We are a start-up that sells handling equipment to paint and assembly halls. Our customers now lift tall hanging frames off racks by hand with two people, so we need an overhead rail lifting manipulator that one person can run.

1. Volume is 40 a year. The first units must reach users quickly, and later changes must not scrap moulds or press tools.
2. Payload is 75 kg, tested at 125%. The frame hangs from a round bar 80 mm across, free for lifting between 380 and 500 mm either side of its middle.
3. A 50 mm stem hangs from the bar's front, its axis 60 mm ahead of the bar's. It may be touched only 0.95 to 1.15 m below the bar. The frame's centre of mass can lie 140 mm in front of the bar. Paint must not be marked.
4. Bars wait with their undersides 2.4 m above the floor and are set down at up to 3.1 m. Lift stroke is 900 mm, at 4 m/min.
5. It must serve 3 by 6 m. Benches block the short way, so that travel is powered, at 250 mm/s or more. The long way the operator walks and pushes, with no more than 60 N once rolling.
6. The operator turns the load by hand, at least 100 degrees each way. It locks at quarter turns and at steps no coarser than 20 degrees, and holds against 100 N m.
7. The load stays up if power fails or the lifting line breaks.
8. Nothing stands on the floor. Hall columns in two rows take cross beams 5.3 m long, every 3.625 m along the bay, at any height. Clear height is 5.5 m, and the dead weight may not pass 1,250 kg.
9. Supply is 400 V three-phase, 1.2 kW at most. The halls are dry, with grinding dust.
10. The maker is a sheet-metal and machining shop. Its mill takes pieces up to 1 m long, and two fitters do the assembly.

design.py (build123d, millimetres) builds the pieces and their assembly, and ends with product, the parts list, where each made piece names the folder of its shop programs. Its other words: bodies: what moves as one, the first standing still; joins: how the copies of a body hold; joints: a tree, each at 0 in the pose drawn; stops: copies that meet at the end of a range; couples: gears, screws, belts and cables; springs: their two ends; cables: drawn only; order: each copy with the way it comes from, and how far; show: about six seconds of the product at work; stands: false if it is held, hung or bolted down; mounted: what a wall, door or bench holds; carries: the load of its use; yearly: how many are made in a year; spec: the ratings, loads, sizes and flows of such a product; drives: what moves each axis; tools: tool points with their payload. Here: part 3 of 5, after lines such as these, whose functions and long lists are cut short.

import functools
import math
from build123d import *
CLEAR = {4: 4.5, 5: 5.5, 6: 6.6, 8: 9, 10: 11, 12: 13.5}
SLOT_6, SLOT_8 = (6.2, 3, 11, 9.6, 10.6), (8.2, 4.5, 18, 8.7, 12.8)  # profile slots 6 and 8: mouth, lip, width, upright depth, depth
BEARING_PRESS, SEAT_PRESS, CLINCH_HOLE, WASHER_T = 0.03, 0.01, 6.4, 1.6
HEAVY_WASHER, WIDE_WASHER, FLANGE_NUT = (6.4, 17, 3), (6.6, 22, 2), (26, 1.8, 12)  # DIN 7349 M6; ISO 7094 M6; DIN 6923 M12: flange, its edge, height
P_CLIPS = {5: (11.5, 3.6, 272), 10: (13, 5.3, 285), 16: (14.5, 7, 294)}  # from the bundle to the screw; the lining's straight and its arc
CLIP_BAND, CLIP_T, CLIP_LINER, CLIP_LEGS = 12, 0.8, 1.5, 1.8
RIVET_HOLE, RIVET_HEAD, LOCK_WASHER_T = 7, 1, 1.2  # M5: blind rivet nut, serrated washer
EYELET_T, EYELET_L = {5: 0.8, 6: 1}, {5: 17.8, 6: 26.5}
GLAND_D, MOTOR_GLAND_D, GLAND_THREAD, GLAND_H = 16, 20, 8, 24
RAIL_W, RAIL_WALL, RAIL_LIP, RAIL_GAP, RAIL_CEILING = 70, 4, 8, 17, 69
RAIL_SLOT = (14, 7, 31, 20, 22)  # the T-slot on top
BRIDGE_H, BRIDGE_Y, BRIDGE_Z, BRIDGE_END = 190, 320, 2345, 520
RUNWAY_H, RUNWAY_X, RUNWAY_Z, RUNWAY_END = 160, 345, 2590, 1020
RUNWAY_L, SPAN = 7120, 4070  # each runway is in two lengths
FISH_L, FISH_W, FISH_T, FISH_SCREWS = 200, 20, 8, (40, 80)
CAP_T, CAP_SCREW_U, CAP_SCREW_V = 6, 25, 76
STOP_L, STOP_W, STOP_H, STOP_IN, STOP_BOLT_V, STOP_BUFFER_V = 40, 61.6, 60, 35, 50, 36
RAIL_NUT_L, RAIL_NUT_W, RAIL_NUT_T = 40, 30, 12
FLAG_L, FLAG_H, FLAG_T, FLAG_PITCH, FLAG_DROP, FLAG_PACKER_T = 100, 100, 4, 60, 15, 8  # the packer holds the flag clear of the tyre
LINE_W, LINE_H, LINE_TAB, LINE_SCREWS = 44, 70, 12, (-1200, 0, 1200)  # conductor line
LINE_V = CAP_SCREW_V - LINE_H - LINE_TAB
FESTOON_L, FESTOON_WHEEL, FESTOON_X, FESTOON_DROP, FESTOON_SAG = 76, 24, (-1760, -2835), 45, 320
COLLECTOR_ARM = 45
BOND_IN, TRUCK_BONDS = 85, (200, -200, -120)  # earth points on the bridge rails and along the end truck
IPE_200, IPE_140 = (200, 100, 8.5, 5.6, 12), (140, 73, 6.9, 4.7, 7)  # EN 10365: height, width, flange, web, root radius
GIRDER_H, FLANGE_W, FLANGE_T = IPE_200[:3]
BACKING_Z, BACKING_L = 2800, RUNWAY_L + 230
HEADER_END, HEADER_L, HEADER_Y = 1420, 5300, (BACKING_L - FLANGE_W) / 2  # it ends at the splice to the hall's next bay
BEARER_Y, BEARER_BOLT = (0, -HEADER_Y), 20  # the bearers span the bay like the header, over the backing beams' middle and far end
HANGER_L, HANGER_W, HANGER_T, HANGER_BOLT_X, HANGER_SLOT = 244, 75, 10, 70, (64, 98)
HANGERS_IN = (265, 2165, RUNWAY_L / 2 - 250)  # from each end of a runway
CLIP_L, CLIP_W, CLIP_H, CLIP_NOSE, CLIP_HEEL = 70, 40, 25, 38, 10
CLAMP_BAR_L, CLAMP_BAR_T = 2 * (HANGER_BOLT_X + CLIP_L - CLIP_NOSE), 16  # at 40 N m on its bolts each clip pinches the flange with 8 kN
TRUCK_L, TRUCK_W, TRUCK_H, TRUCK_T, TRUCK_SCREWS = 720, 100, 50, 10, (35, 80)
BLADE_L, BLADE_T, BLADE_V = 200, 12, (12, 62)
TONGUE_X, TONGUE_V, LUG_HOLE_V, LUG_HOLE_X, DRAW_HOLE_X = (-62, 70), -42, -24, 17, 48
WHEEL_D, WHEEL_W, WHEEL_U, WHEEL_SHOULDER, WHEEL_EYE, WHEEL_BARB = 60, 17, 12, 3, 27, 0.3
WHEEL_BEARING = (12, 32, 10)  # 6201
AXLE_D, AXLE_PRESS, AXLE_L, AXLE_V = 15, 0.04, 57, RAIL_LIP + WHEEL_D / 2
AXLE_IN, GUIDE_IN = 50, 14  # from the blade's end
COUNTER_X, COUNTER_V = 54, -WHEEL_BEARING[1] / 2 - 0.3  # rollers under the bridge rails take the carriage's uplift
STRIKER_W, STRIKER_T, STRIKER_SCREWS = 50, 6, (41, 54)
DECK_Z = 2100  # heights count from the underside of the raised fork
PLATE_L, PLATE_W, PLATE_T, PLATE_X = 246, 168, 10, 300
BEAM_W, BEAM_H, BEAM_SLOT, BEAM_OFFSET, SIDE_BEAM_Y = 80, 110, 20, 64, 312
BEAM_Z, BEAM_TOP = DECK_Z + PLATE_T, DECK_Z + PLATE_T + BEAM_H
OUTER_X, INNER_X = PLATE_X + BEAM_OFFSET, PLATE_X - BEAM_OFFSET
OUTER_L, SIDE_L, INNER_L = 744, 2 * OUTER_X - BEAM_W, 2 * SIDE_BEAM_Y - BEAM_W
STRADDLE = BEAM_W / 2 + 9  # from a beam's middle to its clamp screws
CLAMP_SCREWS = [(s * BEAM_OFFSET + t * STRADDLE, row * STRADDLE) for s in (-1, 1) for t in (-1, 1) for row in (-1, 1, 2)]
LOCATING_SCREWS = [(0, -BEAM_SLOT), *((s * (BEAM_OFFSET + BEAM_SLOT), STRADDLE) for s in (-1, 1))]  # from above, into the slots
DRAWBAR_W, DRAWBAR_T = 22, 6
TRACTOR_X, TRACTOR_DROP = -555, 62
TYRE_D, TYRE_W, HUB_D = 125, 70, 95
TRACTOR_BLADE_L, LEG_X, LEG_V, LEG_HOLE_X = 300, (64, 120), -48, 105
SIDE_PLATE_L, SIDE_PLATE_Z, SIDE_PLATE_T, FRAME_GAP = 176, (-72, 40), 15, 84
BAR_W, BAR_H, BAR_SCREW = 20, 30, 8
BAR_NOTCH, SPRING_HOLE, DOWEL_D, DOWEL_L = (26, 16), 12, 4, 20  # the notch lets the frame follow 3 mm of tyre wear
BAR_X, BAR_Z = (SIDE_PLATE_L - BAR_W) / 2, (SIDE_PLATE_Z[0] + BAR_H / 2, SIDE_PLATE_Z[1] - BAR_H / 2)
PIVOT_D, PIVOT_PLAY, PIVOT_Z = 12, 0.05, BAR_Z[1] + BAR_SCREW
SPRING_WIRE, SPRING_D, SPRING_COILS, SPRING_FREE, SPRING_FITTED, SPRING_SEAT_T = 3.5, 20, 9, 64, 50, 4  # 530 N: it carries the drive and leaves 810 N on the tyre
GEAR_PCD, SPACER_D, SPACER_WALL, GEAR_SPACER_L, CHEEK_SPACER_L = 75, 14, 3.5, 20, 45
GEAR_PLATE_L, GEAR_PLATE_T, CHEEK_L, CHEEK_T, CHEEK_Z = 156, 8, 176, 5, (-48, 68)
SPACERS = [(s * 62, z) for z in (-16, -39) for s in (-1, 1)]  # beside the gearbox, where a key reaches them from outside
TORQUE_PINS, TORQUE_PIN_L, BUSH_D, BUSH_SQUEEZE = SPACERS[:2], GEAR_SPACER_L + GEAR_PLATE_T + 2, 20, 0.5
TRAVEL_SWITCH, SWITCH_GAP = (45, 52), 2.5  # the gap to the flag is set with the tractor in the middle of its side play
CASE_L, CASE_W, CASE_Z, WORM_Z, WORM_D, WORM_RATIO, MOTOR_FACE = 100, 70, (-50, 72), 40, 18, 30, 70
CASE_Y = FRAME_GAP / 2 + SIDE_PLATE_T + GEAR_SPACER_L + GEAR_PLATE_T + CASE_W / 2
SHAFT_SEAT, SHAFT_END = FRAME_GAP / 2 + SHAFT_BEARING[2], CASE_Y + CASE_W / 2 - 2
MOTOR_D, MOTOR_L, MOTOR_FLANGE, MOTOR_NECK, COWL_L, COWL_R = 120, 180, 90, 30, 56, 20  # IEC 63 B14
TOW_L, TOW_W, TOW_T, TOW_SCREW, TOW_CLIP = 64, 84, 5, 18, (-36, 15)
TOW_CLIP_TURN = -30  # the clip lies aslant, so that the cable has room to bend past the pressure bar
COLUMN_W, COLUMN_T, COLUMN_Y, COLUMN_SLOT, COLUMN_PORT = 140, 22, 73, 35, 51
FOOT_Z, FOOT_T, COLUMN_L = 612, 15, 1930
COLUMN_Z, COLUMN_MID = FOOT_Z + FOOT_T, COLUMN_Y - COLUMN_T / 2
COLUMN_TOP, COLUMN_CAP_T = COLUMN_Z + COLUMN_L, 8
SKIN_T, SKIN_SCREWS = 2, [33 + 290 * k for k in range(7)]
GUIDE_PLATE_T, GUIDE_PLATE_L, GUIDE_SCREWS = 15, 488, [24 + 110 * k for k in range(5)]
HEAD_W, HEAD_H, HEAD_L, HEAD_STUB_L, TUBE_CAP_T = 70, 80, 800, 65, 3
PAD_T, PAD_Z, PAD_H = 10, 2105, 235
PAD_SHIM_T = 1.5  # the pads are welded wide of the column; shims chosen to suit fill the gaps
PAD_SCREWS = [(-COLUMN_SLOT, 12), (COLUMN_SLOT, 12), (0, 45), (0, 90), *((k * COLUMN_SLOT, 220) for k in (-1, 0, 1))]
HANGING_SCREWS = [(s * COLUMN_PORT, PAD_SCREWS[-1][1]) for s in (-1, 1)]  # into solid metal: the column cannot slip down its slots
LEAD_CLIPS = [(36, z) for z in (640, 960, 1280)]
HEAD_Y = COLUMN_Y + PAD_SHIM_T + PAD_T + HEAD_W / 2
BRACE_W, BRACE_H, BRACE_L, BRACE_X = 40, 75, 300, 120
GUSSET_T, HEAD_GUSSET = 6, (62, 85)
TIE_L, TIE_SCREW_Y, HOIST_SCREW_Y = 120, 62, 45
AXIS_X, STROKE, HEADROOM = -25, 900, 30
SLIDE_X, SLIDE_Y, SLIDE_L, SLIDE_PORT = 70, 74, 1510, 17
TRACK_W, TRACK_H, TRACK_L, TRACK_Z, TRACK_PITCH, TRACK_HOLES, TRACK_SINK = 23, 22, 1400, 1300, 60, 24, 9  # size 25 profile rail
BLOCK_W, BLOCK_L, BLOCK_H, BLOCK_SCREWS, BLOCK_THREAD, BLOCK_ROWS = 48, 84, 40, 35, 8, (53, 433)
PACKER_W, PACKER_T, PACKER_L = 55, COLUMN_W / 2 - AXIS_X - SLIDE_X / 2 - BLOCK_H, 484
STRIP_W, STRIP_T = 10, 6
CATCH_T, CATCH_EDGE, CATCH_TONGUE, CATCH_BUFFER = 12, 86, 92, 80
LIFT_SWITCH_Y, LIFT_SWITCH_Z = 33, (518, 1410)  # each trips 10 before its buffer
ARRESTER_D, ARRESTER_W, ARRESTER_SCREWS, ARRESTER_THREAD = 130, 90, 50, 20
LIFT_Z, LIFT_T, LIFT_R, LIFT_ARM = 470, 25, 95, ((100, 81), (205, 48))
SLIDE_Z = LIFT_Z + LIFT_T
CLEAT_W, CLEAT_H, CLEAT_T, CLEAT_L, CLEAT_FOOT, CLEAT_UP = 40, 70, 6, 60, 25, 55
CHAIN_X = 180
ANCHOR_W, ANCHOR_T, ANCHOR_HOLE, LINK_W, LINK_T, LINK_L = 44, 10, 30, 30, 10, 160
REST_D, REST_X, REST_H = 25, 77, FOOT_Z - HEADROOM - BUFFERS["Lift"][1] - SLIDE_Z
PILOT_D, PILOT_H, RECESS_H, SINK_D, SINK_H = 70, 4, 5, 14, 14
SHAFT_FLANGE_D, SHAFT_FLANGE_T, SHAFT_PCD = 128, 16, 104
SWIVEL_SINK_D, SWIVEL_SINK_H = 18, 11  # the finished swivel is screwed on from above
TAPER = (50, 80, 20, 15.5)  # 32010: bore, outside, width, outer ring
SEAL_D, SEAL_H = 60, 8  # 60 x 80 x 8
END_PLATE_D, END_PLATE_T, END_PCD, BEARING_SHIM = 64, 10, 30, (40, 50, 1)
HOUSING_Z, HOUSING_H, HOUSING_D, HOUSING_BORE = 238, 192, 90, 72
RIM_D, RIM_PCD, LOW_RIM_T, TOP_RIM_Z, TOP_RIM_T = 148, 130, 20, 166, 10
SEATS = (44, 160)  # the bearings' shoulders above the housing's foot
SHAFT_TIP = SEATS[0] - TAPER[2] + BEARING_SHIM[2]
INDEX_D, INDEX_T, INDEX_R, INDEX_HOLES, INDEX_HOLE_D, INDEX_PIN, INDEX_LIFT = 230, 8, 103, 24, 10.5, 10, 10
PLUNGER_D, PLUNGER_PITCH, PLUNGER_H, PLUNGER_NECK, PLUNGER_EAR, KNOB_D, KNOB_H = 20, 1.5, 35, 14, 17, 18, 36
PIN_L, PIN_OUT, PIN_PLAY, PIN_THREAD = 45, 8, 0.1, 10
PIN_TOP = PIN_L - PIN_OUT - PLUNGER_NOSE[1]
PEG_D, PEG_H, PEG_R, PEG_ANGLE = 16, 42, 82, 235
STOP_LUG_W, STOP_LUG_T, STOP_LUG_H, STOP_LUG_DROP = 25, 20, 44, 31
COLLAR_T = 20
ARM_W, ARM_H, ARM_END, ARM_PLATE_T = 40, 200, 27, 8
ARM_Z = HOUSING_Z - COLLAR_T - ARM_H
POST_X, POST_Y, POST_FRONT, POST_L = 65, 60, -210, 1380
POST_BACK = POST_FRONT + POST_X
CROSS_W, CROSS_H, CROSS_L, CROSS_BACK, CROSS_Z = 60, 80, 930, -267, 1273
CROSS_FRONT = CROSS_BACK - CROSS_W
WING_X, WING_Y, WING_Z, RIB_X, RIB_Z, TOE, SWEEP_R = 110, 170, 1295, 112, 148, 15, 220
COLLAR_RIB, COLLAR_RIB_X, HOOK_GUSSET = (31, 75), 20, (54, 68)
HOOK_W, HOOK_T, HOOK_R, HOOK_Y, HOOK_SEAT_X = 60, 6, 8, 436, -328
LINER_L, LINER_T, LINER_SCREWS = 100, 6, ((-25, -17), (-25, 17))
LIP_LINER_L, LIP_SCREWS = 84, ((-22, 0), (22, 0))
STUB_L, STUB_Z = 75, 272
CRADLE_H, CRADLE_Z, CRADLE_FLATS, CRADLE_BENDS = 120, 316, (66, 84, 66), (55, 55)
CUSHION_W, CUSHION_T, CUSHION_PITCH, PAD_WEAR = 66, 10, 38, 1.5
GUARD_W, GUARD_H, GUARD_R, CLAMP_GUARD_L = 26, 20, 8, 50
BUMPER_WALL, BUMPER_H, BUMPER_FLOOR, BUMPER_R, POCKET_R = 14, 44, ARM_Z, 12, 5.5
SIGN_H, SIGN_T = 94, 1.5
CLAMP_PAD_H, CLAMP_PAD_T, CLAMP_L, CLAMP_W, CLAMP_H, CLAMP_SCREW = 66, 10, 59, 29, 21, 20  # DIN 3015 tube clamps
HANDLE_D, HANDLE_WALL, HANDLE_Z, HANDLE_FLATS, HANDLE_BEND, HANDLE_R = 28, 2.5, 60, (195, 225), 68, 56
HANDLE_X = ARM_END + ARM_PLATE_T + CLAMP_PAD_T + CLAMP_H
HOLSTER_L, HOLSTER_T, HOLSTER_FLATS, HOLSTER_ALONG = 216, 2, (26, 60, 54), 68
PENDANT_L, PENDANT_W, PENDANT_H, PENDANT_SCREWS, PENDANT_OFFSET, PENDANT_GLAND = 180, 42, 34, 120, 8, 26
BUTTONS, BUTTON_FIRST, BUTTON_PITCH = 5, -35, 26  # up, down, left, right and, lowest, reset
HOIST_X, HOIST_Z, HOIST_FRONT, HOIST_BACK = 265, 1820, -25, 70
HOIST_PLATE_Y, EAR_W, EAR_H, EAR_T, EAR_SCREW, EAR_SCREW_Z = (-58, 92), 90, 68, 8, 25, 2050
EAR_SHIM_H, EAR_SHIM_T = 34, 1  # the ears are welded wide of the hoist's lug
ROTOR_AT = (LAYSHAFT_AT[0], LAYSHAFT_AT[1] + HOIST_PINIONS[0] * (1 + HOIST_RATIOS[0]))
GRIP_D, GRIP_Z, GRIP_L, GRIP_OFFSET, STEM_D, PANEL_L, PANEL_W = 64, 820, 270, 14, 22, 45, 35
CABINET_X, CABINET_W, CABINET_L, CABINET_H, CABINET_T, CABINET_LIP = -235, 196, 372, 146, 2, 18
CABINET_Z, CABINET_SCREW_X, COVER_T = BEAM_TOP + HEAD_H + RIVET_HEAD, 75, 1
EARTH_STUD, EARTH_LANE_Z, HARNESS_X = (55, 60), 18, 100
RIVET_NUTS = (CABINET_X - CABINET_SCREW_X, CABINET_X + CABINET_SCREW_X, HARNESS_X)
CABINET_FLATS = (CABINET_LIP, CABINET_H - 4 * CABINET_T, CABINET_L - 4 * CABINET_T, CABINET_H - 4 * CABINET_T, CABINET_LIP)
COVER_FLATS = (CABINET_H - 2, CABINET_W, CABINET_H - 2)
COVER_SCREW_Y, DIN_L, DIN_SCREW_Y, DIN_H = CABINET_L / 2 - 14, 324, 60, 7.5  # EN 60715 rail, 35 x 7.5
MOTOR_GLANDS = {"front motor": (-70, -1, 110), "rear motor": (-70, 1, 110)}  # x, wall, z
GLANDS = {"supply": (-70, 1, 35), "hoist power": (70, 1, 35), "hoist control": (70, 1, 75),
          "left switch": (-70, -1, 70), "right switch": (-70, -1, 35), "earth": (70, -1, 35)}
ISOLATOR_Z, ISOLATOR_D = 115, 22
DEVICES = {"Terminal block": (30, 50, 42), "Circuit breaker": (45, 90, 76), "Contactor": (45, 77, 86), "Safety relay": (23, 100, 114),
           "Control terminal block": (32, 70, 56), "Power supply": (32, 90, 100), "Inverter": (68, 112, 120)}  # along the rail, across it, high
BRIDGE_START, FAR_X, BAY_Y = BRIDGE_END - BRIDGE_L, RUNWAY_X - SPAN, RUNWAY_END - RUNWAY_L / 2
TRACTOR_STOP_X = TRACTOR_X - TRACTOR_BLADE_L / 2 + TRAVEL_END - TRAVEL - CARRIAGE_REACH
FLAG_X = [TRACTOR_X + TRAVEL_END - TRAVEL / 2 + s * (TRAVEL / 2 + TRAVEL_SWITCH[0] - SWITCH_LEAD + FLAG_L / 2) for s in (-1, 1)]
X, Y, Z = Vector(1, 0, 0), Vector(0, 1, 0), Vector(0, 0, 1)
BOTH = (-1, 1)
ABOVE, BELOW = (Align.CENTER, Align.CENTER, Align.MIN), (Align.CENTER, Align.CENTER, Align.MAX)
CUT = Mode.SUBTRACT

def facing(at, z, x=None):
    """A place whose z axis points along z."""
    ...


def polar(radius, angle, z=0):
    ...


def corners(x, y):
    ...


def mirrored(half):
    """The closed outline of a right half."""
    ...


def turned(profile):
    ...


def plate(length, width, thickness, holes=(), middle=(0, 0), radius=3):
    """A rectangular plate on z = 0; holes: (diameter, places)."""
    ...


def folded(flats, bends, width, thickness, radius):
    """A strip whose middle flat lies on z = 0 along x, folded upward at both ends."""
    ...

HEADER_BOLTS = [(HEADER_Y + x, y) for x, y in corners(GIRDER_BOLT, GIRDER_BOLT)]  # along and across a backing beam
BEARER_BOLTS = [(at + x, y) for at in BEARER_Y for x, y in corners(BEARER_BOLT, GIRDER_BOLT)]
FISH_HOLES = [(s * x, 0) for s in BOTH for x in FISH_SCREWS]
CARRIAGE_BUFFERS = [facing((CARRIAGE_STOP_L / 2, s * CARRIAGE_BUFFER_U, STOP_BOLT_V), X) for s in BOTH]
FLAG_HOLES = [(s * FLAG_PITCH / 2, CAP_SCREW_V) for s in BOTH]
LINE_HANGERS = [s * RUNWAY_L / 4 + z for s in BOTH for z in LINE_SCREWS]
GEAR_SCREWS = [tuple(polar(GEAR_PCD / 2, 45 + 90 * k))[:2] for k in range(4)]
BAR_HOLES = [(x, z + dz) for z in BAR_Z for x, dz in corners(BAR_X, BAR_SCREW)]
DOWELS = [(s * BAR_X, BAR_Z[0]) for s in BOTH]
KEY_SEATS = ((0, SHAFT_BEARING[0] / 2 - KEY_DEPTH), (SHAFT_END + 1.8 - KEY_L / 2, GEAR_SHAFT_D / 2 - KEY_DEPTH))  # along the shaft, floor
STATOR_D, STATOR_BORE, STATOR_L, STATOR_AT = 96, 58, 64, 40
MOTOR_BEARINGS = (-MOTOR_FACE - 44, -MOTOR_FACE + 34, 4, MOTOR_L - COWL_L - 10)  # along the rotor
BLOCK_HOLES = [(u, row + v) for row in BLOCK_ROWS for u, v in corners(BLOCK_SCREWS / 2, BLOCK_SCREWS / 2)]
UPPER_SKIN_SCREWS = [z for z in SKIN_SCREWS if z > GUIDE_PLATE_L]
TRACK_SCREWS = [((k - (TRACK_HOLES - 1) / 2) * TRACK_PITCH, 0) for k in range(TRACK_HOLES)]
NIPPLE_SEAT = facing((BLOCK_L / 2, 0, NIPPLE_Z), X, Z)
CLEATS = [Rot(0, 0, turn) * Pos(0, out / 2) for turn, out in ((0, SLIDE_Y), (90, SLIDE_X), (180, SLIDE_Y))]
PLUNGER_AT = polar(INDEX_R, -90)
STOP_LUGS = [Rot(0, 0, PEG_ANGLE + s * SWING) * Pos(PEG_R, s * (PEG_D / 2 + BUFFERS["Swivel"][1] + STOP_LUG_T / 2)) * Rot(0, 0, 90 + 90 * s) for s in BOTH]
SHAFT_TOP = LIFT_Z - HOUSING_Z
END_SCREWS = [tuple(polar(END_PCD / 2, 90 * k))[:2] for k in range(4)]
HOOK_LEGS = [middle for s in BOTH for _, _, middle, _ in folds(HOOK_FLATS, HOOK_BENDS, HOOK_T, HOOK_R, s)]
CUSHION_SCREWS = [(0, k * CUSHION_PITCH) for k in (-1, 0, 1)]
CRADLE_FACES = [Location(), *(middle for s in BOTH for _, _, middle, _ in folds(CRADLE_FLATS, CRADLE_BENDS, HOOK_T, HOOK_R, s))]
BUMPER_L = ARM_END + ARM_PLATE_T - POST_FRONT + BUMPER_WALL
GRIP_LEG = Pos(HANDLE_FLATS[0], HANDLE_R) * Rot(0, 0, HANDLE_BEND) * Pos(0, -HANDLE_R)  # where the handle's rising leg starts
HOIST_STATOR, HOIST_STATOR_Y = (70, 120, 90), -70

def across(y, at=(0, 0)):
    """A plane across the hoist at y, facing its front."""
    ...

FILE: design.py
def make_hoist_board():
    with BuildPart() as board:
        Box(110, 130, 1.6, align=(Align.CENTER, Align.MAX, Align.MIN))
        with Locations((-28, -35, 1.6), (28, -35, 1.6)):
            Box(44, 50, 36, align=ABOVE)  # power stage and brake rectifier
        with Locations((0, -118, 1.6)):
            Box(96, 14, 14, align=ABOVE)  # terminals
        with Locations(*((x, -82, 1.6) for x in (-30, 0, 30))):
            Cylinder(11, 24, align=ABOVE)
    return board.part


GRIP_WINDOW = Rot(0, 0, 225) * facing((GRIP_D / 2 - 8, 0, 32), X, Z)


def stem_head():
    return turned([(0, 0), (7, 0), (7, 8), (STEM_D / 2 - 1, 8), (STEM_D / 2 - 1, 16), (0, 16)])


def make_grip_body():
    r = GRIP_D / 2
    with BuildPart() as body:
        add(turned([(0, 0), (r - 6, 0), (r - 2, 8), (r - 2, 85), (r - 7, 92), (r - 7, 165), (r, 172), (r, 215), (r - 3, 218), (r - 3, 224), (r, 227),
                    (r - 2, GRIP_L - 8), (r - 8, GRIP_L), (0, GRIP_L)]))
        with Locations((16, 0, 0)):
            Cylinder(9, 40, align=BELOW)  # socket for the pendant's lead
        with Locations((-GRIP_OFFSET, 0, 0)):
            add(stem_head(), mode=CUT)
        with Locations(GRIP_WINDOW):
            Box(PANEL_L + 1, PANEL_W + 1, 20, align=ABOVE, mode=CUT)
    return body.part


def make_grip_panel():
    return plate(PANEL_L, PANEL_W, 7)


def make_grip_stem():
    length = GRIP_Z - SLIDE_Z - ANCHOR_HOLE - LINK_L
    with BuildPart() as stem:
        Cylinder(STEM_D / 2, length - 20, align=BELOW)
        add(stem_head())
        with BuildSketch(Plane.YZ.offset(-LINK_T / 2)):
            with Locations((0, 15 - length)):
                SlotCenterToCenter(30, LINK_W, rotation=90)
            with Locations((0, -length)):
                Circle(CLEAR[12] / 2, mode=CUT)
        extrude(amount=-ANCHOR_T)
    return stem.part


# ================================================================ cabinet
def make_cabinet_base():
    with BuildPart() as base:
        add(folded(CABINET_FLATS, (90,) * 4, CABINET_W, CABINET_T, CABINET_T), rotation=(0, 0, 90))
        with Locations(*corners(CABINET_SCREW_X, HEAD_Y)):
            Hole(CLEAR[5] / 2 + 0.25, CABINET_T)
        with Locations(-Vector(EARTH_STUD)):
            Hole(2.5, CABINET_T)
        with GridLocations(1, 2 * DIN_SCREW_Y, 1, 2):
            Hole(CLINCH_HOLE / 2, CABINET_T)
        with Locations(*((x, y, CABINET_H) for x, y in corners(CABINET_SCREW_X, COVER_SCREW_Y))):
            Hole(CLINCH_HOLE / 2, CABINET_T)
        for d, glands in ((GLAND_D, GLANDS), (MOTOR_GLAND_D, MOTOR_GLANDS)):
            with Locations(*(facing((x, s * CABINET_L / 2, z), Y) for x, s, z in glands.values())):
                Hole(d / 2 + 0.25, CABINET_T)
        with Locations(facing((0, -CABINET_L / 2, ISOLATOR_Z), Y)):
            Hole(ISOLATOR_D / 2 + 0.25, CABINET_T)
    return base.part


def make_cabinet_cover():
    with BuildPart() as cover:
        add(folded(COVER_FLATS, (90, 90), CABINET_L, COVER_T, COVER_T))
        with Locations(*corners(CABINET_SCREW_X, COVER_SCREW_Y)):
            Hole(CLEAR[5] / 2 + 0.25, COVER_T)
        with Locations(EARTH_STUD):
            Hole(2.5, COVER_T)
    return cover.part


def make_din_rail():
    with BuildPart() as rail:
        with BuildSketch(Plane.XZ):
            Polygon(*mirrored([(13.5, 0), (13.5, DIN_H - 1), (17.5, DIN_H - 1), (17.5, DIN_H), (12.5, DIN_H), (12.5, 1)]), align=None)
        extrude(amount=DIN_L / 2, both=True)
        with GridLocations(1, 2 * DIN_SCREW_Y, 1, 2):
            Hole(CLEAR[5] / 2)
    return rail.part


def make_rail_device(name):
    along, wide, high = DEVICES[name]
    with BuildPart() as device:
        with BuildSketch(Plane.XZ):
            Polygon(*mirrored([(17.5, 0), (17.5, -1), (17, -1), (17.6, -3), (wide / 2, -3), (wide / 2, 0.7 * high), (wide / 2 - 12, 0.7 * high),
                               (wide / 2 - 12, high)]), align=None)
        extrude(amount=along / 2 - 0.25, both=True)
        with Locations((0, 0, 0.7 * high)):
            with GridLocations(wide - 12, along / 3.5, 2, 3):
                Hole(2, 3)  # terminal screws
    return device.part


def make_isolator():
    with BuildPart() as isolator:
        Box(44, 44, 45, align=BELOW)
        Cylinder(ISOLATOR_D / 2, 14, align=ABOVE)
        Box(6, 20, 30, align=ABOVE)
    return isolator.part


# ================================================================ where the copies lie
def within(frames, *places):
    return [frame * place for frame in frames for place in places]


def upright(at, way):
    """A plate's or a profile's place: its z along way, its y up."""
    return facing(at, way, Z.cross(Vector(way)))


def p_clips(name, d, screws):
    return {f"{name} clip {part}": within(screws, Pos(-P_CLIPS[d][0], 0)) for part in ("band", "liner")}


def circle_of(pcd, z, way, start=0):
    return [facing(polar(pcd / 2, start + 60 * k, z), way, polar(1, start + 60 * k)) for k in range(6)]


RUNWAYS = ((RUNWAY_X, 90), (FAR_X, -90))
RUNWAY_TOP, BRIDGE_TOP = RUNWAY_Z + RUNWAY_H, BRIDGE_Z + BRIDGE_H
NUT_DOWN = RAIL_SLOT[1] + RAIL_NUT_T
BACKINGS = [Pos(x, BAY_Y, BACKING_Z + GIRDER_H / 2) * Rot(0, 0, 90) for x, _ in RUNWAYS]
GIRDER_FIXINGS = within(BACKINGS, *(Pos(x, y, -GIRDER_H / 2) for x, y in HEADER_BOLTS))
BEARER_FIXINGS = within(BACKINGS, *(Pos(x, y, GIRDER_H / 2) for x, y in BEARER_BOLTS))
HANGERS = [Pos(x, BAY_Y + s * (RUNWAY_L / 2 - y), 0) for x, _ in RUNWAYS for s in (1, -1) for y in HANGERS_IN]
FISHPLATES = [upright((x + s * RAIL_W / 2, BAY_Y, RUNWAY_Z + CAP_SCREW_V), s * X) for x, _ in RUNWAYS for s in BOTH]
CLIPS = within(HANGERS, *(Rot(0, 0, turn) * Pos(HANGER_BOLT_X, 0, BACKING_Z) for turn in (0, 180)))
TRUCKS = [Pos(x, 0, BRIDGE_TOP) * Rot(0, 0, turn) * Pos(0, BLADE_T / 2) for x, turn in RUNWAYS]
COLLECTOR = Pos(FAR_X - (RAIL_W + LINE_W) / 2, BRIDGE_Y, BRIDGE_TOP)
TRUCK_FIXINGS = [*within(TRUCKS, *(Pos(s * BRIDGE_Y, y) * Rot(0, 0, 90) for s in BOTH for y in TRUCK_SCREWS)), COLLECTOR * Pos(-COLLECTOR_ARM, 0)]
RUNWAY_CAPS = [upright((x, BAY_Y + s * RUNWAY_L / 2, RUNWAY_Z), s * Y) for x, _ in RUNWAYS for s in (1, -1)]
BRIDGE_CAPS = [upright((x, s * BRIDGE_Y, BRIDGE_Z), way) for s in BOTH for x, way in ((BRIDGE_END, X), (BRIDGE_START, -X))]
RUNWAY_STOPS = [Pos(x, BAY_Y + s * (RUNWAY_L / 2 - STOP_IN), RUNWAY_Z) * Rot(0, 0, -90 * s) for x, _ in RUNWAYS for s in (1, -1)]
CARRIAGE_STOPS = [Pos(x, s * BRIDGE_Y, BRIDGE_Z) * Rot(0, 0, turn) for s in BOTH for x, turn in ((BRIDGE_END - STOP_IN, 180), (TRACTOR_STOP_X, 0))]
STOPS = RUNWAY_STOPS + CARRIAGE_STOPS
FLAGS = [upright((x, RAIL_W / 2 + FLAG_PACKER_T - BRIDGE_Y, BRIDGE_Z), Y) for x in FLAG_X]
BONDS = [*(facing((BRIDGE_START + BOND_IN, s * (BRIDGE_Y - RAIL_W / 2), BRIDGE_Z + CAP_SCREW_V), -s * Y, Z) for s in BOTH),
         *(TRUCKS[1] * facing((x, 0, TRUCK_H / 2), -Y, lead) for x, lead in zip(TRUCK_BONDS, (-Z, -Z, -X))),
         facing((FAR_X - RAIL_W / 2, RUNWAY_END - RUNWAY_L + FISH_SCREWS[1], RUNWAY_Z + CAP_SCREW_V), -X, Z)]  # bridge rails, end truck, runway

CORNERS = [Pos(x, s * SIDE_BEAM_Y, 0) * Rot(0, 0, 90 + 90 * s) for x, s in corners(PLATE_X, 1)]
CORNER_FIXINGS = within(CORNERS, *(Pos(x, y, BEAM_TOP) * Rot(0, 0, 90 if x else 0) for x, y in LOCATING_SCREWS))
LOAD_TROLLEYS = [*(Pos(x, 0, RUNWAY_Z) * Rot(0, 0, turn) * Pos(s * BRIDGE_Y, 0) for x, turn in RUNWAYS for s in BOTH),
                 *within(CORNERS, Pos(0, SIDE_BEAM_Y - BRIDGE_Y, BRIDGE_Z))]
TRACTOR_TROLLEYS = [Pos(TRACTOR_X, s * BRIDGE_Y, BRIDGE_Z) for s in BOTH]
CARRIAGE_TROLLEYS = [Pos(x, y, BRIDGE_Z) for x, y in corners(PLATE_X, BRIDGE_Y)]
TROLLEYS = [*((at, BLADE_L) for at in LOAD_TROLLEYS[:4] + CARRIAGE_TROLLEYS), *((at, TRACTOR_BLADE_L) for at in TRACTOR_TROLLEYS)]
GUIDED = TROLLEYS[:2] + TROLLEYS[4:]  # the bridge is guided on one runway, and floats 2 to either side on the other
AXLES = [at * Pos(s * (length / 2 - AXLE_IN), 0, AXLE_V) for at, length in TROLLEYS for s in BOTH]
WHEELS = within(AXLES, *(upright((0, s * WHEEL_U, 0), s * Y) for s in BOTH))
COUNTER_AXLES = within(CARRIAGE_TROLLEYS, Pos(COUNTER_X, 0, COUNTER_V))
COUNTER_ROLLERS = within(COUNTER_AXLES, *(upright((0, s * (WHEEL_U + WHEEL_SHOULDER), 0), s * Y) for s in BOTH))
STRIKERS = [*(upright((x, s * (BRIDGE_Y + BLADE_L / 2), RUNWAY_Z), s * Y) for x, _ in RUNWAYS for s in (1, -1)),
            *(upright((x, s * BRIDGE_Y, BRIDGE_Z), way) for s in BOTH for x, way in ((PLATE_X + BLADE_L / 2, X), (TRACTOR_X - TRACTOR_BLADE_L / 2, -X)))]

DRIVE_Z = BRIDGE_Z - TRACTOR_DROP
TRACTORS = [Pos(TRACTOR_X, s * BRIDGE_Y, DRIVE_Z) for s in BOTH]
OUTWARD = [at * upright((0, 0, 0), s * Y) for at, s in zip(TRACTORS, BOTH)]
INWARD = [at * upright((0, 0, 0), -s * Y) for at, s in zip(TRACTORS, BOTH)]
TRACTOR_SIDES = [at for pair in zip(OUTWARD, INWARD) for at in pair]
MOTORS = [at * upright((-MOTOR_FACE, s * CASE_Y, WORM_Z), -X) for at, s in zip(TRACTORS, BOTH)]
FRAME_FACE = FRAME_GAP / 2 + SIDE_PLATE_T
FRAME_SCREWS = [at for at in BAR_HOLES if at != (BAR_X, BAR_Z[1] - BAR_SCREW)]
SPRING_Z = BAR_Z[1] - BAR_H / 2 - SPRING_FITTED
TRAVEL_SWITCHES = [TRACTORS[0] * facing((s * TRAVEL_SWITCH[0], 0, TRAVEL_SWITCH[1]), Y, X) for s in BOTH]
SWITCH_TIP = RAIL_W / 2 + FLAG_PACKER_T + FLAG_T + SWITCH_GAP
TOWING = TRACTORS[1] * Pos(-BAR_X, 0, SIDE_PLATE_Z[1])

HEAD_STUBS = [upright((0, s * (HEAD_Y + HEAD_W / 2), BEAM_TOP + HEAD_H / 2), s * Y) for s in BOTH]
PADS = [upright((0, s * (COLUMN_Y + PAD_SHIM_T), PAD_Z), s * Y) for s in BOTH]
PAD_FIXINGS = within(PADS, *(Pos(at) * Rot(0, 0, 90) for at in PAD_SCREWS))
TIE_FIXINGS = [Pos(s * INNER_X + x, y, BEAM_TOP) * Rot(0, 0, 90) for s in BOTH for x, y in corners(BEAM_SLOT, TIE_SCREW_Y)]
LEFT, RIGHT = (upright((s * COLUMN_W / 2, 0, COLUMN_Z), s * X) for s in BOTH)
SKIN_FIXINGS = [side * Pos(s * COLUMN_MID, z) * Rot(0, 0, 90) for side, rows in ((LEFT, SKIN_SCREWS), (RIGHT, UPPER_SKIN_SCREWS)) for z in rows for s in BOTH]
GUIDE_FIXINGS = [RIGHT * Pos(s * COLUMN_MID, z) * Rot(0, 0, 90) for z in GUIDE_SCREWS for s in BOTH]
LEAD_SEATS = [RIGHT * facing((u, v, SKIN_T), Z, -X) for u, v in LEAD_CLIPS]
LIFT_SWITCHES = [RIGHT * Pos(LIFT_SWITCH_Y, z) for z in LIFT_SWITCH_Z]

AXIS = Pos(AXIS_X, 0, 0)
SLIDE_FOOT, SLIDE_TOP = AXIS * Pos(0, 0, SLIDE_Z), AXIS * Pos(0, 0, SLIDE_Z + SLIDE_L)
TRACK = facing((AXIS_X + SLIDE_X / 2, 0, TRACK_Z), X, Z)

BLOCKS = [TRACK * Pos(COLUMN_Z + row - TRACK_Z, 0) * Rot(0, 0, turn) for row, turn in zip(BLOCK_ROWS, (0, 180))]
CLEAT_FIXINGS = within(within([SLIDE_FOOT], *CLEATS), *(facing((s * SLIDE_PORT, 0, CLEAT_UP), Y, Z) for s in BOTH))
LINK_Z = [SLIDE_Z + ANCHOR_HOLE, SLIDE_Z + ANCHOR_HOLE + LINK_L]
PLUNGER = SLIDE_FOOT * Pos(PLUNGER_AT)
SWIVEL_STOPS = within([AXIS * Pos(0, 0, LIFT_Z)], *STOP_LUGS)
STEM = AXIS * Pos(0, 0, HOUSING_Z)
END_PLATE = STEM * facing((0, 0, SEATS[0] - TAPER[2]), -Z, X)
FORK = AXIS
HUB = FORK * Pos(0, 0, HOUSING_Z)
TAPERS = [facing((0, 0, SEATS[0]), -Z), Pos(0, 0, SEATS[1])]
INDEX_Z = TOP_RIM_Z + TOP_RIM_T
HOOKS = [FORK * Pos(HOOK_SEAT_X, s * HOOK_Y, CROSS_Z + CROSS_H) for s in BOTH]
CRADLE = FORK * upright((POST_FRONT - STUB_L, 0, CRADLE_Z), -X)
HANDLE = FORK * upright((HANDLE_X, POST_Y / 2, HANDLE_Z), -X)
HOLSTER = HANDLE * GRIP_LEG * facing((HOLSTER_ALONG, HOLSTER_FLATS[1] / 2 + 1.5 * HOLSTER_T, -HANDLE_D / 2 - HOLSTER_FLATS[0] - 2 * HOLSTER_T), Z, Y)
PENDANT = HOLSTER * Pos(PENDANT_OFFSET, 0, HOLSTER_T)
HOIST = Pos(HOIST_X, 0, HOIST_Z)
EARS = [upright((INNER_X, y + s * EAR_SHIM_T, DECK_Z), s * Y) for s, y in zip(BOTH, (HOIST_FRONT, HOIST_BACK))]
GRIP = Pos(CHAIN_X + GRIP_OFFSET, 0, GRIP_Z)
CABINET = Pos(CABINET_X, 0, CABINET_Z)
ROW = ["Terminal block", "Circuit breaker", "Contactor", "Contactor", "Safety relay", "Control terminal block", "Power supply", "Inverter"]
MAINS, BREAKER, CONTACTOR_1, CONTACTOR_2, RELAY, CONTROL, SUPPLY, INVERTER = range(len(ROW))
ROW_W = [DEVICES[name][0] for name in ROW]
ROW_Y = [sum(ROW_W[:k]) + (w - sum(ROW_W)) / 2 for k, w in enumerate(ROW_W)]
GLAND_SEATS, MOTOR_GLAND_SEATS = ([CABINET * facing((x, s * CABINET_L / 2, z), s * Y, X) for x, s, z in glands.values()] for glands in (GLANDS, MOTOR_GLANDS))
ISOLATOR = CABINET * upright((0, CABINET_T - CABINET_L / 2, ISOLATOR_Z), -Y)
COVER = CABINET * facing((0, 0, CABINET_H + COVER_T), -Z, X)
HARNESS = facing((HARNESS_X, HEAD_Y, CABINET_Z), Z, -Y)
EARTH_STUDS = [CABINET * facing(-Vector(EARTH_STUD), Z, -Y), COVER * facing(EARTH_STUD, Z, Y)]
EARTHS = [EARTH_STUDS[0] * Pos(0, 0, CABINET_T), EARTH_STUDS[1] * Pos(0, 0, COVER_T), facing((HARNESS_X, -HEAD_Y, CABINET_Z), Z, -X)]  # base, cover, frame

AT = {
    # steelwork and runways
    "Header beam": [Pos(0, BAY_Y + HEADER_Y, BACKING_Z - GIRDER_H / 2)],
    "Backing beam": BACKINGS,
    "Bearer beam": [Pos(0, BAY_Y + y, BACKING_Z + GIRDER_H + IPE_140[0] / 2) for y in BEARER_Y],
    "Girder bolt": within(GIRDER_FIXINGS, Pos(0, 0, FLANGE_T)),
    "Girder nut": within(GIRDER_FIXINGS, facing((0, 0, -FLANGE_T), -Z)),
    "Bearer bolt": within(BEARER_FIXINGS, Pos(0, 0, IPE_140[2]) * Rot(0, 0, 90)),
    "Bearer nut": within(BEARER_FIXINGS, facing((0, 0, -FLANGE_T), -Z)),
    "Clamp bar": within(HANGERS, Pos(0, 0, BACKING_Z - CLAMP_BAR_T)),
    "Girder clip": CLIPS,
    "Hanger bolt": within(CLIPS, Pos(0, 0, CLIP_H)),
    "Hanger upper nut": within(CLIPS, Pos(0, 0, RUNWAY_TOP + HANGER_T - BACKING_Z)),
    "Hanger lower nut": within(CLIPS, facing((0, 0, RUNWAY_TOP - BACKING_Z), -Z)),
    "Hanger plate": within(HANGERS, Pos(0, 0, RUNWAY_TOP)),
    "Hanger rail nut": within(HANGERS, Pos(0, 0, RUNWAY_TOP - NUT_DOWN) * Rot(0, 0, 90)),
    "Hanger rail bolt": within(HANGERS, Pos(0, 0, RUNWAY_TOP + HANGER_T)),
    "Runway rail": [upright((x, y, RUNWAY_Z), Y) for x, _ in RUNWAYS for y in (BAY_Y, RUNWAY_END - RUNWAY_L)],
    "Fishplate": FISHPLATES,
    "Fishplate screw": within(FISHPLATES, *(Pos(x, y, FISH_T) for x, y in FISH_HOLES)),
    "Runway cap": RUNWAY_CAPS,
    "Rail cap screw": within(RUNWAY_CAPS + BRIDGE_CAPS, *(Pos(s * CAP_SCREW_U, CAP_SCREW_V, CAP_T + WASHER_T) for s in BOTH)),
    "Rail cap washer": within(RUNWAY_CAPS + BRIDGE_CAPS, *(Pos(s * CAP_SCREW_U, CAP_SCREW_V, CAP_T) for s in BOTH)),
    "Stop bolt": within(STOPS, facing((0, RAIL_W / 2, STOP_BOLT_V), Y)),
    "Stop nut": within(STOPS, facing((0, -RAIL_W / 2, STOP_BOLT_V), -Y)),
    "Stop block": RUNWAY_STOPS,
    "Rail buffer": within(RUNWAY_STOPS, facing((STOP_L / 2, 0, STOP_BUFFER_V), X)),
    "Conductor line": [upright((FAR_X - RAIL_W / 2, BAY_Y, RUNWAY_Z + LINE_V), Y)],
    "Line screw": [facing((FAR_X - RAIL_W / 2 - 4, BAY_Y + y, RUNWAY_Z + CAP_SCREW_V), -X) for y in LINE_HANGERS],
    "Bond washer": BONDS,
    "Bond terminal": within(BONDS, Pos(0, 0, LOCK_WASHER_T)),
    "Bond screw": within(BONDS, Pos(0, 0, LOCK_WASHER_T + EYELET_T[6])),
    # bridge
    "Front bridge rail": [upright((BRIDGE_START, -BRIDGE_Y, BRIDGE_Z), X)],
    "Rear bridge rail": [upright((BRIDGE_START, BRIDGE_Y, BRIDGE_Z), X)],
    "Bridge cap": BRIDGE_CAPS,
    "Carriage stop": CARRIAGE_STOPS,
    "Carriage buffer": within(CARRIAGE_STOPS, *CARRIAGE_BUFFERS),
    "End truck": TRUCKS,
    "Truck rail nut": within(TRUCK_FIXINGS, Pos(0, 0, -NUT_DOWN)),
    "Truck bolt": within(TRUCK_FIXINGS, Pos(0, 0, TRUCK_T)),
    "Current collector": [COLLECTOR],
    "Flag packer": within(FLAGS, Pos(0, 0, -FLAG_PACKER_T)),
    "Trip flag": FLAGS,
    "Flag screw": within(FLAGS, *(Pos(u, v, FLAG_T) for u, v in FLAG_HOLES)),
    "Festoon trolley": [Pos(x, BRIDGE_Y, BRIDGE_Z) for x in FESTOON_X],
    # trolleys: four of the bridge, four of the carriage, two of the tractors
    "Trolley body": within(LOAD_TROLLEYS[:4] + CARRIAGE_TROLLEYS, upright((0, BLADE_T / 2, 0), -Y)),
    "Tractor body": within(TRACTOR_TROLLEYS, upright((0, BLADE_T / 2, 0), -Y)),
    "Axle": within(AXLES, facing((0, 0, 0), Y)),
    "Trolley wheel": WHEELS,
    "Wheel bearing outer ring": within(WHEELS, Pos(0, 0, WHEEL_SHOULDER)),
    "Wheel bearing inner ring": within(WHEELS, Pos(0, 0, WHEEL_SHOULDER)),
    "Wheel circlip": within(WHEELS, Pos(0, 0, WHEEL_SHOULDER + WHEEL_BEARING[2] + 0.05)),
    "Guide roller": [at * facing((s * (length / 2 - GUIDE_IN), 0, BLADE_V[0]), -Z) for at, length in GUIDED for s in BOTH],
    "Counter axle": within(COUNTER_AXLES, facing((0, 0, 0), Y)),
    "Counter bearing outer ring": COUNTER_ROLLERS,
    "Counter bearing inner ring": COUNTER_ROLLERS,
    "Counter circlip": within(COUNTER_ROLLERS, Pos(0, 0, WHEEL_BEARING[2] + 0.05)),
    "Striker plate": STRIKERS,
    "Striker screw": within(STRIKERS, *(Pos(0, v, STRIKER_T) for v in STRIKER_SCREWS)),
    "Trolley screw": within(LOAD_TROLLEYS, *(facing((s * LUG_HOLE_X, -BLADE_T / 2, LUG_HOLE_V), -Y) for s in BOTH)),
    # carriage
    "Outer beam": [upright((s * OUTER_X, -OUTER_L / 2, BEAM_Z + BEAM_H / 2), Y) for s in BOTH],
    "Inner beam": [upright((s * INNER_X, -INNER_L / 2, BEAM_Z + BEAM_H / 2), Y) for s in BOTH],
    "Side beam": [upright((-SIDE_L / 2, s * SIDE_BEAM_Y, BEAM_Z + BEAM_H / 2), X) for s in BOTH],
    "Beam cap": [upright((x, s * OUTER_L / 2, BEAM_Z + BEAM_H / 2), s * Y) for x, s in corners(OUTER_X, 1)],
    "Lower clamp plate": within(CORNERS, Pos(0, 0, DECK_Z)),
    "Upper clamp plate": within(CORNERS, Pos(0, 0, BEAM_TOP)),
    "Trolley lug": within(CORNERS, upright((0, SIDE_BEAM_Y - BRIDGE_Y + BLADE_T / 2, BEAM_TOP + PLATE_T), Y)),
    "Beam screw": within(CORNERS, *(Pos(x, y, BEAM_TOP + PLATE_T) for x, y in CLAMP_SCREWS)),
    "Locating screw": within(CORNER_FIXINGS, Pos(0, 0, PLATE_T)),
    "Locating slot nut": within(CORNER_FIXINGS, Pos(0, 0, -SLOT_8[1])),
    "Drawbar": [upright(((TRACTOR_X + LEG_HOLE_X - PLATE_X - DRAW_HOLE_X) / 2, s * (BRIDGE_Y + BLADE_T / 2), BRIDGE_Z + LUG_HOLE_V), s * Y) for s in BOTH],
    "Drawbar screw with thread lock": [facing((x, s * (BRIDGE_Y + BLADE_T / 2 + DRAWBAR_T), BRIDGE_Z + LUG_HOLE_V), s * Y) for s in BOTH
                                       for x in (TRACTOR_X + LEG_HOLE_X, -PLATE_X - DRAW_HOLE_X)],
    # tractors
    "Tractor side": within(TRACTOR_SIDES, facing((0, 0, FRAME_FACE), -Z, -X)),
    "Shaft bearing outer ring": within(TRACTOR_SIDES, facing((0, 0, SHAFT_SEAT), -Z)),
    "Shaft bearing inner ring": within(TRACTOR_SIDES, facing((0, 0, SHAFT_SEAT), -Z)),
    "Tie bar": within(TRACTORS, *(Pos(s * BAR_X, 0, BAR_Z[0]) for s in BOTH)),
    "Frame dowel": within(TRACTORS, *(facing((x, s * (FRAME_GAP - DOWEL_L) / 2, z), s * Y) for x, z in DOWELS for s in BOTH)),
    "Pressure bar": within(TRACTORS, Pos(-BAR_X, 0, BAR_Z[1])),
    "Frame screw": within(TRACTORS, *(facing((x, s * FRAME_FACE, z), s * Y) for s in BOTH for x, z in FRAME_SCREWS)),
    "Pivot pin": within(TRACTORS, facing((BAR_X, 0, PIVOT_Z), Y)),
    "Pivot sleeve": [at * facing((BAR_X, t * s * FRAME_GAP / 2, PIVOT_Z), -t * s * Y) for at, s in zip(TRACTORS, BOTH) for t in (1, -1)],
    "Pressure spring": within(TRACTORS, Pos(-BAR_X, 0, SPRING_Z)),
    "Pressure washer": within(TRACTORS, facing((-BAR_X, 0, SPRING_Z), -Z)),
    "Pressure screw": within(TRACTORS, facing((-BAR_X, 0, SPRING_Z - SPRING_SEAT_T), -Z)),
    "Drive shaft": OUTWARD,
    "Shaft key": within(OUTWARD, *(facing((0, floor, z), Y, Z) for z, floor in KEY_SEATS)),
    "Shaft end washer": within(OUTWARD, Pos(0, 0, CASE_Y + CASE_W / 2)),
    "Shaft end screw with thread lock": within(OUTWARD, Pos(0, 0, CASE_Y + CASE_W / 2 + 2)),
    "Shaft ring": within(OUTWARD, Pos(0, 0, TYRE_W / 2)),
    "Drive hub": OUTWARD,
    "Drive tyre": OUTWARD,
    "Motor spacer": within(OUTWARD, *(Pos(x, y, FRAME_FACE) for x, y in TORQUE_PINS)),
    "Torque bush": within(OUTWARD, *(Pos(x, y, FRAME_FACE) for x, y in TORQUE_PINS)),
    "Motor plate": within(OUTWARD, Pos(0, 0, FRAME_FACE + GEAR_SPACER_L)),
    "Gearbox screw": within(OUTWARD, *(facing((x, y, FRAME_FACE + GEAR_SPACER_L), -Z) for x, y in GEAR_SCREWS)),
    "Bush washer": within(OUTWARD, *(Pos(x, y, FRAME_FACE + TORQUE_PIN_L) for x, y in TORQUE_PINS)),
    "Motor plate screw": within(OUTWARD, *(Pos(x, y, FRAME_FACE + TORQUE_PIN_L + WIDE_WASHER[2]) for x, y in TORQUE_PINS)),
    "Cheek spacer": within(INWARD, *(Pos(x, y, FRAME_FACE) for x, y in SPACERS)),
    "Cheek plate": within(INWARD, Pos(0, 0, FRAME_FACE + CHEEK_SPACER_L)),
    "Cheek screw": within(INWARD, *(Pos(x, y, FRAME_FACE + CHEEK_SPACER_L + CHEEK_T) for x, y in SPACERS)),
    "Travel limit switch": within(TRAVEL_SWITCHES, Pos(0, 0, SWITCH_TIP)),
    "Travel switch nut": within(TRAVEL_SWITCHES, Pos(0, 0, FRAME_FACE + CHEEK_SPACER_L + CHEEK_T), facing((0, 0, FRAME_FACE + CHEEK_SPACER_L), -Z)),
    "Gear case": [at * Pos(0, s * CASE_Y, 0) for at, s in zip(TRACTORS, BOTH)],
    "Worm wheel": within(OUTWARD, Pos(0, 0, CASE_Y)),
    "Output bearing": within(OUTWARD, *(facing((0, 0, CASE_Y + s * 18), s * Z) for s in BOTH)),
    "Output seal": within(OUTWARD, *(facing((0, 0, CASE_Y + s * 27), s * Z) for s in BOTH)),
    "Motor housing": MOTORS,
    "Motor stator": within(MOTORS, Pos(0, 0, STATOR_AT)),
    "Motor rotor": MOTORS,
    "Motor bearing": within(MOTORS, *(Pos(0, 0, z) for z in MOTOR_BEARINGS)),
    "Motor brake": within(MOTORS, Pos(0, 0, MOTOR_L - COWL_L)),
    "Fan cowl": within(MOTORS, Pos(0, 0, MOTOR_L - COWL_L)),
    "Towing plate": [TOWING],
    "Towing screw": [TOWING * Pos(0, s * TOW_SCREW, TOW_T) for s in BOTH],
    **p_clips("Cable", 10, [TOWING * facing((*TOW_CLIP, 0), -Z, polar(1, TOW_CLIP_TURN))]),
    "Cable clip screw": [TOWING * facing((*TOW_CLIP, -CLIP_LEGS), -Z)],
    # column head
    "Head tube": [upright((-HEAD_L / 2, s * HEAD_Y, BEAM_TOP + HEAD_H / 2), X) for s in BOTH],
    "Head stub": HEAD_STUBS,
    "Head tube cap": [*(upright((s * HEAD_L / 2, y, BEAM_TOP + HEAD_H / 2), s * X) for y, s in corners(HEAD_Y, 1)), *within(HEAD_STUBS, Pos(0, 0, HEAD_STUB_L))],
    "Head brace": [upright((s * BRACE_X, -BRACE_L / 2, BEAM_TOP - BRACE_H / 2), Y) for s in BOTH],
    "Head brace cap": [upright((x, s * BRACE_L / 2, BEAM_TOP - BRACE_H / 2), s * Y) for x, s in corners(BRACE_X, 1)],
    "Head pad": PADS,
    "Pad shim": within(PADS, Pos(0, 0, -PAD_SHIM_T)),
    "Head gusset": within(PADS, *(facing((s * COLUMN_SLOT - GUSSET_T / 2, BEAM_TOP - PAD_Z, PAD_T), X, Z) for s in BOTH)),
    "Head tie": [Pos(s * INNER_X, 0, BEAM_TOP) for s in BOTH],
    "Tie screw": within(TIE_FIXINGS, Pos(0, 0, PLATE_T)),
    "Tie slot nut": within(TIE_FIXINGS, Pos(0, 0, -SLOT_8[1])),
    "Pad screw": within(PAD_FIXINGS, Pos(0, 0, PAD_T)),
    "Pad slot nut": within(PAD_FIXINGS, Pos(0, 0, -PAD_SHIM_T - SLOT_6[1])),
    "Hanging screw": within(PADS, *(Pos(u, v, PAD_T) for u, v in HANGING_SCREWS)),
    "Rivet nut": [Pos(x, s * HEAD_Y, BEAM_TOP + HEAD_H) for s in BOTH for x in RIVET_NUTS],
    **p_clips("Harness", 16, [HARNESS]),
    "Harness screw": [HARNESS * Pos(0, 0, CLIP_LEGS)],
    # fixed column
    "Column profile": [Rot(0, 0, turn) * Pos(0, -COLUMN_MID, COLUMN_Z) for turn in (0, 180)],
    "Long side plate": [LEFT],
    "Short side plate": [RIGHT],
    "Guide plate": [RIGHT],
    "Guide packer": [RIGHT * Pos(0, 0, -PACKER_T)],
    "Side screw": within(SKIN_FIXINGS, Pos(0, 0, SKIN_T)),
    "Guide plate screw": within(GUIDE_FIXINGS, Pos(0, 0, GUIDE_PLATE_T)),
    "Side slot nut": within(SKIN_FIXINGS + GUIDE_FIXINGS, Pos(0, 0, -SLOT_6[1])),
    "Guide block": BLOCKS,
    "Grease nipple": within(BLOCKS, NIPPLE_SEAT),
    "Block washer": [RIGHT * Pos(u, v, GUIDE_PLATE_T) for u, v in BLOCK_HOLES],
    "Block screw": [RIGHT * Pos(u, v, GUIDE_PLATE_T + HEAVY_WASHER[2]) for u, v in BLOCK_HOLES],
    "Column foot": [facing((0, 0, COLUMN_Z), -Z, X)],
    "Foot screw": [facing((x, y, FOOT_Z), -Z) for x, y in corners(COLUMN_PORT, COLUMN_MID)],
    "Column cap": [Pos(0, 0, COLUMN_TOP)],
    "Column cap screw": [Pos(x, y, COLUMN_TOP + COLUMN_CAP_T) for x, y in corners(COLUMN_PORT, COLUMN_MID)],
    "Load arrester": [Pos(0, 0, COLUMN_TOP)],
    "Arrester screw": [Pos(s * ARRESTER_SCREWS / 2, 0, COLUMN_TOP + COLUMN_CAP_T) for s in BOTH],
    "Lead clinch nut": within(LEAD_SEATS, facing((0, 0, -SKIN_T), -Z)),
    **p_clips("Lead", 5, LEAD_SEATS),
    "Lead clip screw": within(LEAD_SEATS, Pos(0, 0, CLIP_LEGS)),
    "Lift limit switch": within(LIFT_SWITCHES, Pos(0, 0, -6)),
    "Lift switch nut": within(LIFT_SWITCHES, Pos(0, 0, SKIN_T), facing((0, 0, 0), -Z)),
    # sliding member
    "Sliding member": [SLIDE_FOOT],
    "Guide rail": [TRACK],
    "Nut strip": [TRACK * Pos(0, 0, -SLOT_6[1] - STRIP_T)],
    "Guide rail screw": [TRACK * Pos(x, y, TRACK_H - TRACK_SINK) for x, y in TRACK_SCREWS],
    "Catch plate": [SLIDE_TOP],
    "Catch screw": [SLIDE_TOP * Pos(x, y, CATCH_T) for x, y in corners(SLIDE_PORT, SLIDE_PORT)],
    "Eye bolt": [SLIDE_TOP * Pos(0, 0, CATCH_T)],
    "Lift buffer": [SLIDE_TOP * facing((CATCH_BUFFER, 0, 0), -Z), SLIDE_FOOT * Pos(REST_X, 0, REST_H)],
    "Buffer nut": [SLIDE_TOP * Pos(CATCH_BUFFER, 0, CATCH_T)],
    "Cleat": within([SLIDE_FOOT], *CLEATS),
    "Cleat side screw": within(CLEAT_FIXINGS, Pos(0, 0, CLEAT_T)),
    "Cleat slot nut": within(CLEAT_FIXINGS, Pos(0, 0, -SLOT_6[1])),
    "Cleat foot screw": within(within([SLIDE_FOOT], *CLEATS), *(Pos(s * SLIDE_PORT, CLEAT_FOOT, CLEAT_T) for s in BOTH)),
    "Lift plate": [AXIS * Pos(0, 0, LIFT_Z)],
    "Lift plate screw": [AXIS * facing((x, y, LIFT_Z + SINK_H), -Z) for x, y in corners(SLIDE_PORT, SLIDE_PORT)],
    "Buffer post": [SLIDE_FOOT * Pos(REST_X, 0)],
    "Anchor lug": [upright((CHAIN_X - LINK_T / 2, 0, SLIDE_Z), -X)],
    "Anchor link": [facing((CHAIN_X - LINK_T / 2, 0, sum(LINK_Z) / 2), X, Z)],
    "Anchor bolt": [facing((CHAIN_X + LINK_T / 2, 0, z), X) for z in LINK_Z],
    "Anchor nut": [facing((CHAIN_X - LINK_T / 2 - ANCHOR_T, 0, z), -X) for z in LINK_Z],
    "Grip body": [GRIP],
    "Grip panel": [GRIP * GRIP_WINDOW],
    "Grip stem": [Pos(CHAIN_X, 0, GRIP_Z)],
    # swivel
    "Swivel shaft": [STEM],
    "Swivel screw": within([STEM], *circle_of(SHAFT_PCD, SHAFT_TOP + LIFT_T - SWIVEL_SINK_H, Z, 30)),
    "Swivel bearing cone": within([STEM], *TAPERS),
    "Swivel bearing cup": within([STEM], *TAPERS),
    "Bearing shim": [STEM * facing((0, 0, SHAFT_TIP), -Z)],
    "End plate": [END_PLATE],
    "End plate screw": [END_PLATE * Pos(x, y, END_PLATE_T) for x, y in END_SCREWS],
    "Stop lug": SWIVEL_STOPS,
    "Swivel buffer": within(SWIVEL_STOPS, facing((0, STOP_LUG_T / 2, -STOP_LUG_DROP), Y)),
    "Plunger body": [PLUNGER],
    "Index spring": [PLUNGER * Pos(0, 0, PIN_TOP)],
    "Index pin": [PLUNGER * Pos(0, 0, PIN_TOP)],
    "Index rod": [PLUNGER * Pos(0, 0, PLUNGER_H + PIN_THREAD)],
    "Index knob": [PLUNGER * Pos(0, 0, PLUNGER_H)],
    "Swivel housing": [HUB],
    "Swivel seal": [HUB * Pos(0, 0, HOUSING_H - SEAL_H)],
    "Index plate": [HUB * Pos(0, 0, INDEX_Z)],
    "Index bolt": within([HUB], *circle_of(RIM_PCD, TOP_RIM_Z, -Z, 30)),
    "Stop peg": [HUB * Pos(polar(PEG_R, PEG_ANGLE, INDEX_Z + INDEX_T))],
    "Peg screw": [HUB * facing(polar(PEG_R, PEG_ANGLE, INDEX_Z), -Z)],
    "Collar bolt": within([HUB], *circle_of(RIM_PCD, LOW_RIM_T, Z, 30)),
    "Collar nut": within([HUB], *circle_of(RIM_PCD, -COLLAR_T, -Z, 30)),
    # fork
    "Fork collar": [HUB],
    "Fork arm": [FORK * upright((POST_BACK, 0, ARM_Z + ARM_H / 2), X)],
    "Arm plate": [FORK * upright((ARM_END, 0, ARM_Z + ARM_H / 2), X)],
    "Collar rib": [FORK * facing((x + s * GUSSET_T / 2, s * ARM_W / 2, ARM_Z + ARM_H), -s * X, s * Y) for x, s in corners(COLLAR_RIB_X, 1)],
    "Post": [FORK * Pos(POST_FRONT + POST_X / 2, 0, ARM_Z)],
    "Post cap": [FORK * Pos(POST_FRONT + POST_X / 2, 0, ARM_Z + POST_L)],
    "Upper stub": [FORK * upright((POST_FRONT, 0, CROSS_Z + CROSS_H / 2), -X)],
    "Crossbeam": [FORK * upright((CROSS_BACK - CROSS_W / 2, -CROSS_L / 2, CROSS_Z + CROSS_H / 2), Y)],
    "Crossbeam cap": [FORK * upright((CROSS_BACK - CROSS_W / 2, s * CROSS_L / 2, CROSS_Z + CROSS_H / 2), s * Y) for s in BOTH],
    "Side gusset": [FORK * facing((CROSS_BACK, s * POST_Y / 2, WING_Z - s * GUSSET_T / 2), s * Z, X) for s in BOTH],
    "Post rib": [FORK * facing((POST_FRONT, GUSSET_T / 2, CROSS_Z), -Y, -X)],
    "Hook": HOOKS,
    "Hook gusset": [FORK * facing((CROSS_FRONT, s * HOOK_Y + GUSSET_T / 2, CROSS_Z + CROSS_H), -Y, -X) for s in BOTH],
    "Hook liner": within(HOOKS, Pos(0, 0, HOOK_T)),
    "Lip liner": within(within(HOOKS, *HOOK_LEGS), Pos(0, 0, HOOK_T)),
    "Liner screw": within(HOOKS, *(Pos(x, y, HOOK_T + LINER_T - PAD_WEAR) for x, y in LINER_SCREWS)),

    "Lip screw": within(within(HOOKS, *HOOK_LEGS), *(Pos(x, y, HOOK_T + LINER_T - PAD_WEAR) for x, y in LIP_SCREWS)),
    "Lower stub": [FORK * upright((POST_FRONT, 0, STUB_Z + CROSS_H / 2), -X)],
    "Cradle": [CRADLE],
    "Cradle pad": within(within([CRADLE], *CRADLE_FACES), Pos(0, 0, HOOK_T)),
    "Cradle screw": within(within([CRADLE], *CRADLE_FACES), *(Pos(x, y, HOOK_T + CUSHION_T - PAD_WEAR) for x, y in CUSHION_SCREWS)),
    "Cradle guard": [CRADLE * facing((0, -CRADLE_H / 2, 0), -Y, X)],
    "Bumper": [FORK * Pos(ARM_END + ARM_PLATE_T - BUMPER_L / 2, 0, ARM_Z - BUMPER_FLOOR)],
    "Warning plate": [FORK * upright(((POST_FRONT + ARM_END + ARM_PLATE_T) / 2, -POST_Y / 2, ARM_Z - BUMPER_FLOOR + BUMPER_H + 1 + SIGN_H / 2), -Y)],
    "Clamp pad": [FORK * upright((ARM_END + ARM_PLATE_T, 0, HANDLE_Z), X)],
    "Tube clamp half": [FORK * upright((HANDLE_X, y, HANDLE_Z), s * X) for s, y in corners(1, POST_Y / 4)],
    "Tube clamp screw": [FORK * facing((HANDLE_X + CLAMP_H, y, HANDLE_Z + z), X) for y, z in corners(POST_Y / 4, CLAMP_SCREW)],
    "Clamp guard": [FORK * facing((HANDLE_X - CLAMP_H + CLAMP_GUARD_L / 2 + 2, 0, HANDLE_Z - CLAMP_L / 2), -Z, X)],
    "Handle": [HANDLE],
    "Handle plug": [HANDLE * GRIP_LEG * facing((HANDLE_FLATS[1], 0, 0), X), HANDLE * facing((0, 0, 0), -X)],
    "Holster": [HOLSTER],
    "Holster top": [HOLSTER * upright((0, -HOLSTER_L / 2, 0), -Y)],
    "Holster foot": [HOLSTER * upright((0, HOLSTER_L / 2, 0), Y)],
    "Pendant": [PENDANT],
    "Push button": [PENDANT * Pos(0, BUTTON_FIRST + BUTTON_PITCH * k, PENDANT_H) for k in range(BUTTONS)],
    "Emergency stop button": [PENDANT * Pos(0, -65, PENDANT_H)],
    "Pendant screw": [PENDANT * facing((0, s * PENDANT_SCREWS / 2, -HOLSTER_T), -Z) for s in BOTH],
    # hoist
    "Hoist plate": [Pos(INNER_X, 0, DECK_Z)],
    "Hoist ear": EARS,
    "Hoist plate screw": [Pos(INNER_X + x, y, BEAM_TOP + PLATE_T) for x, y in corners(STRADDLE, HOIST_SCREW_Y)],
    "Hoist plate nut": [facing((INNER_X + x, y, DECK_Z), -Z, X) for x, y in corners(STRADDLE, HOIST_SCREW_Y)],
    "Ear shim": within(EARS, Pos(0, EAR_SCREW_Z - DECK_Z, -EAR_SHIM_T)),
    "Ear screw": within(EARS, *(Pos(s * EAR_SCREW, EAR_SCREW_Z - DECK_Z, EAR_T) for s in BOTH)),
    "Hoist frame": [HOIST],
    "Hoist hood": [HOIST],
    "Hoist brake cover": [HOIST],
    "Hoist motor case": [HOIST * across(HOIST_FRONT, ROTOR_AT).location],
    "Hoist stator": [HOIST * across(HOIST_STATOR_Y, ROTOR_AT).location],
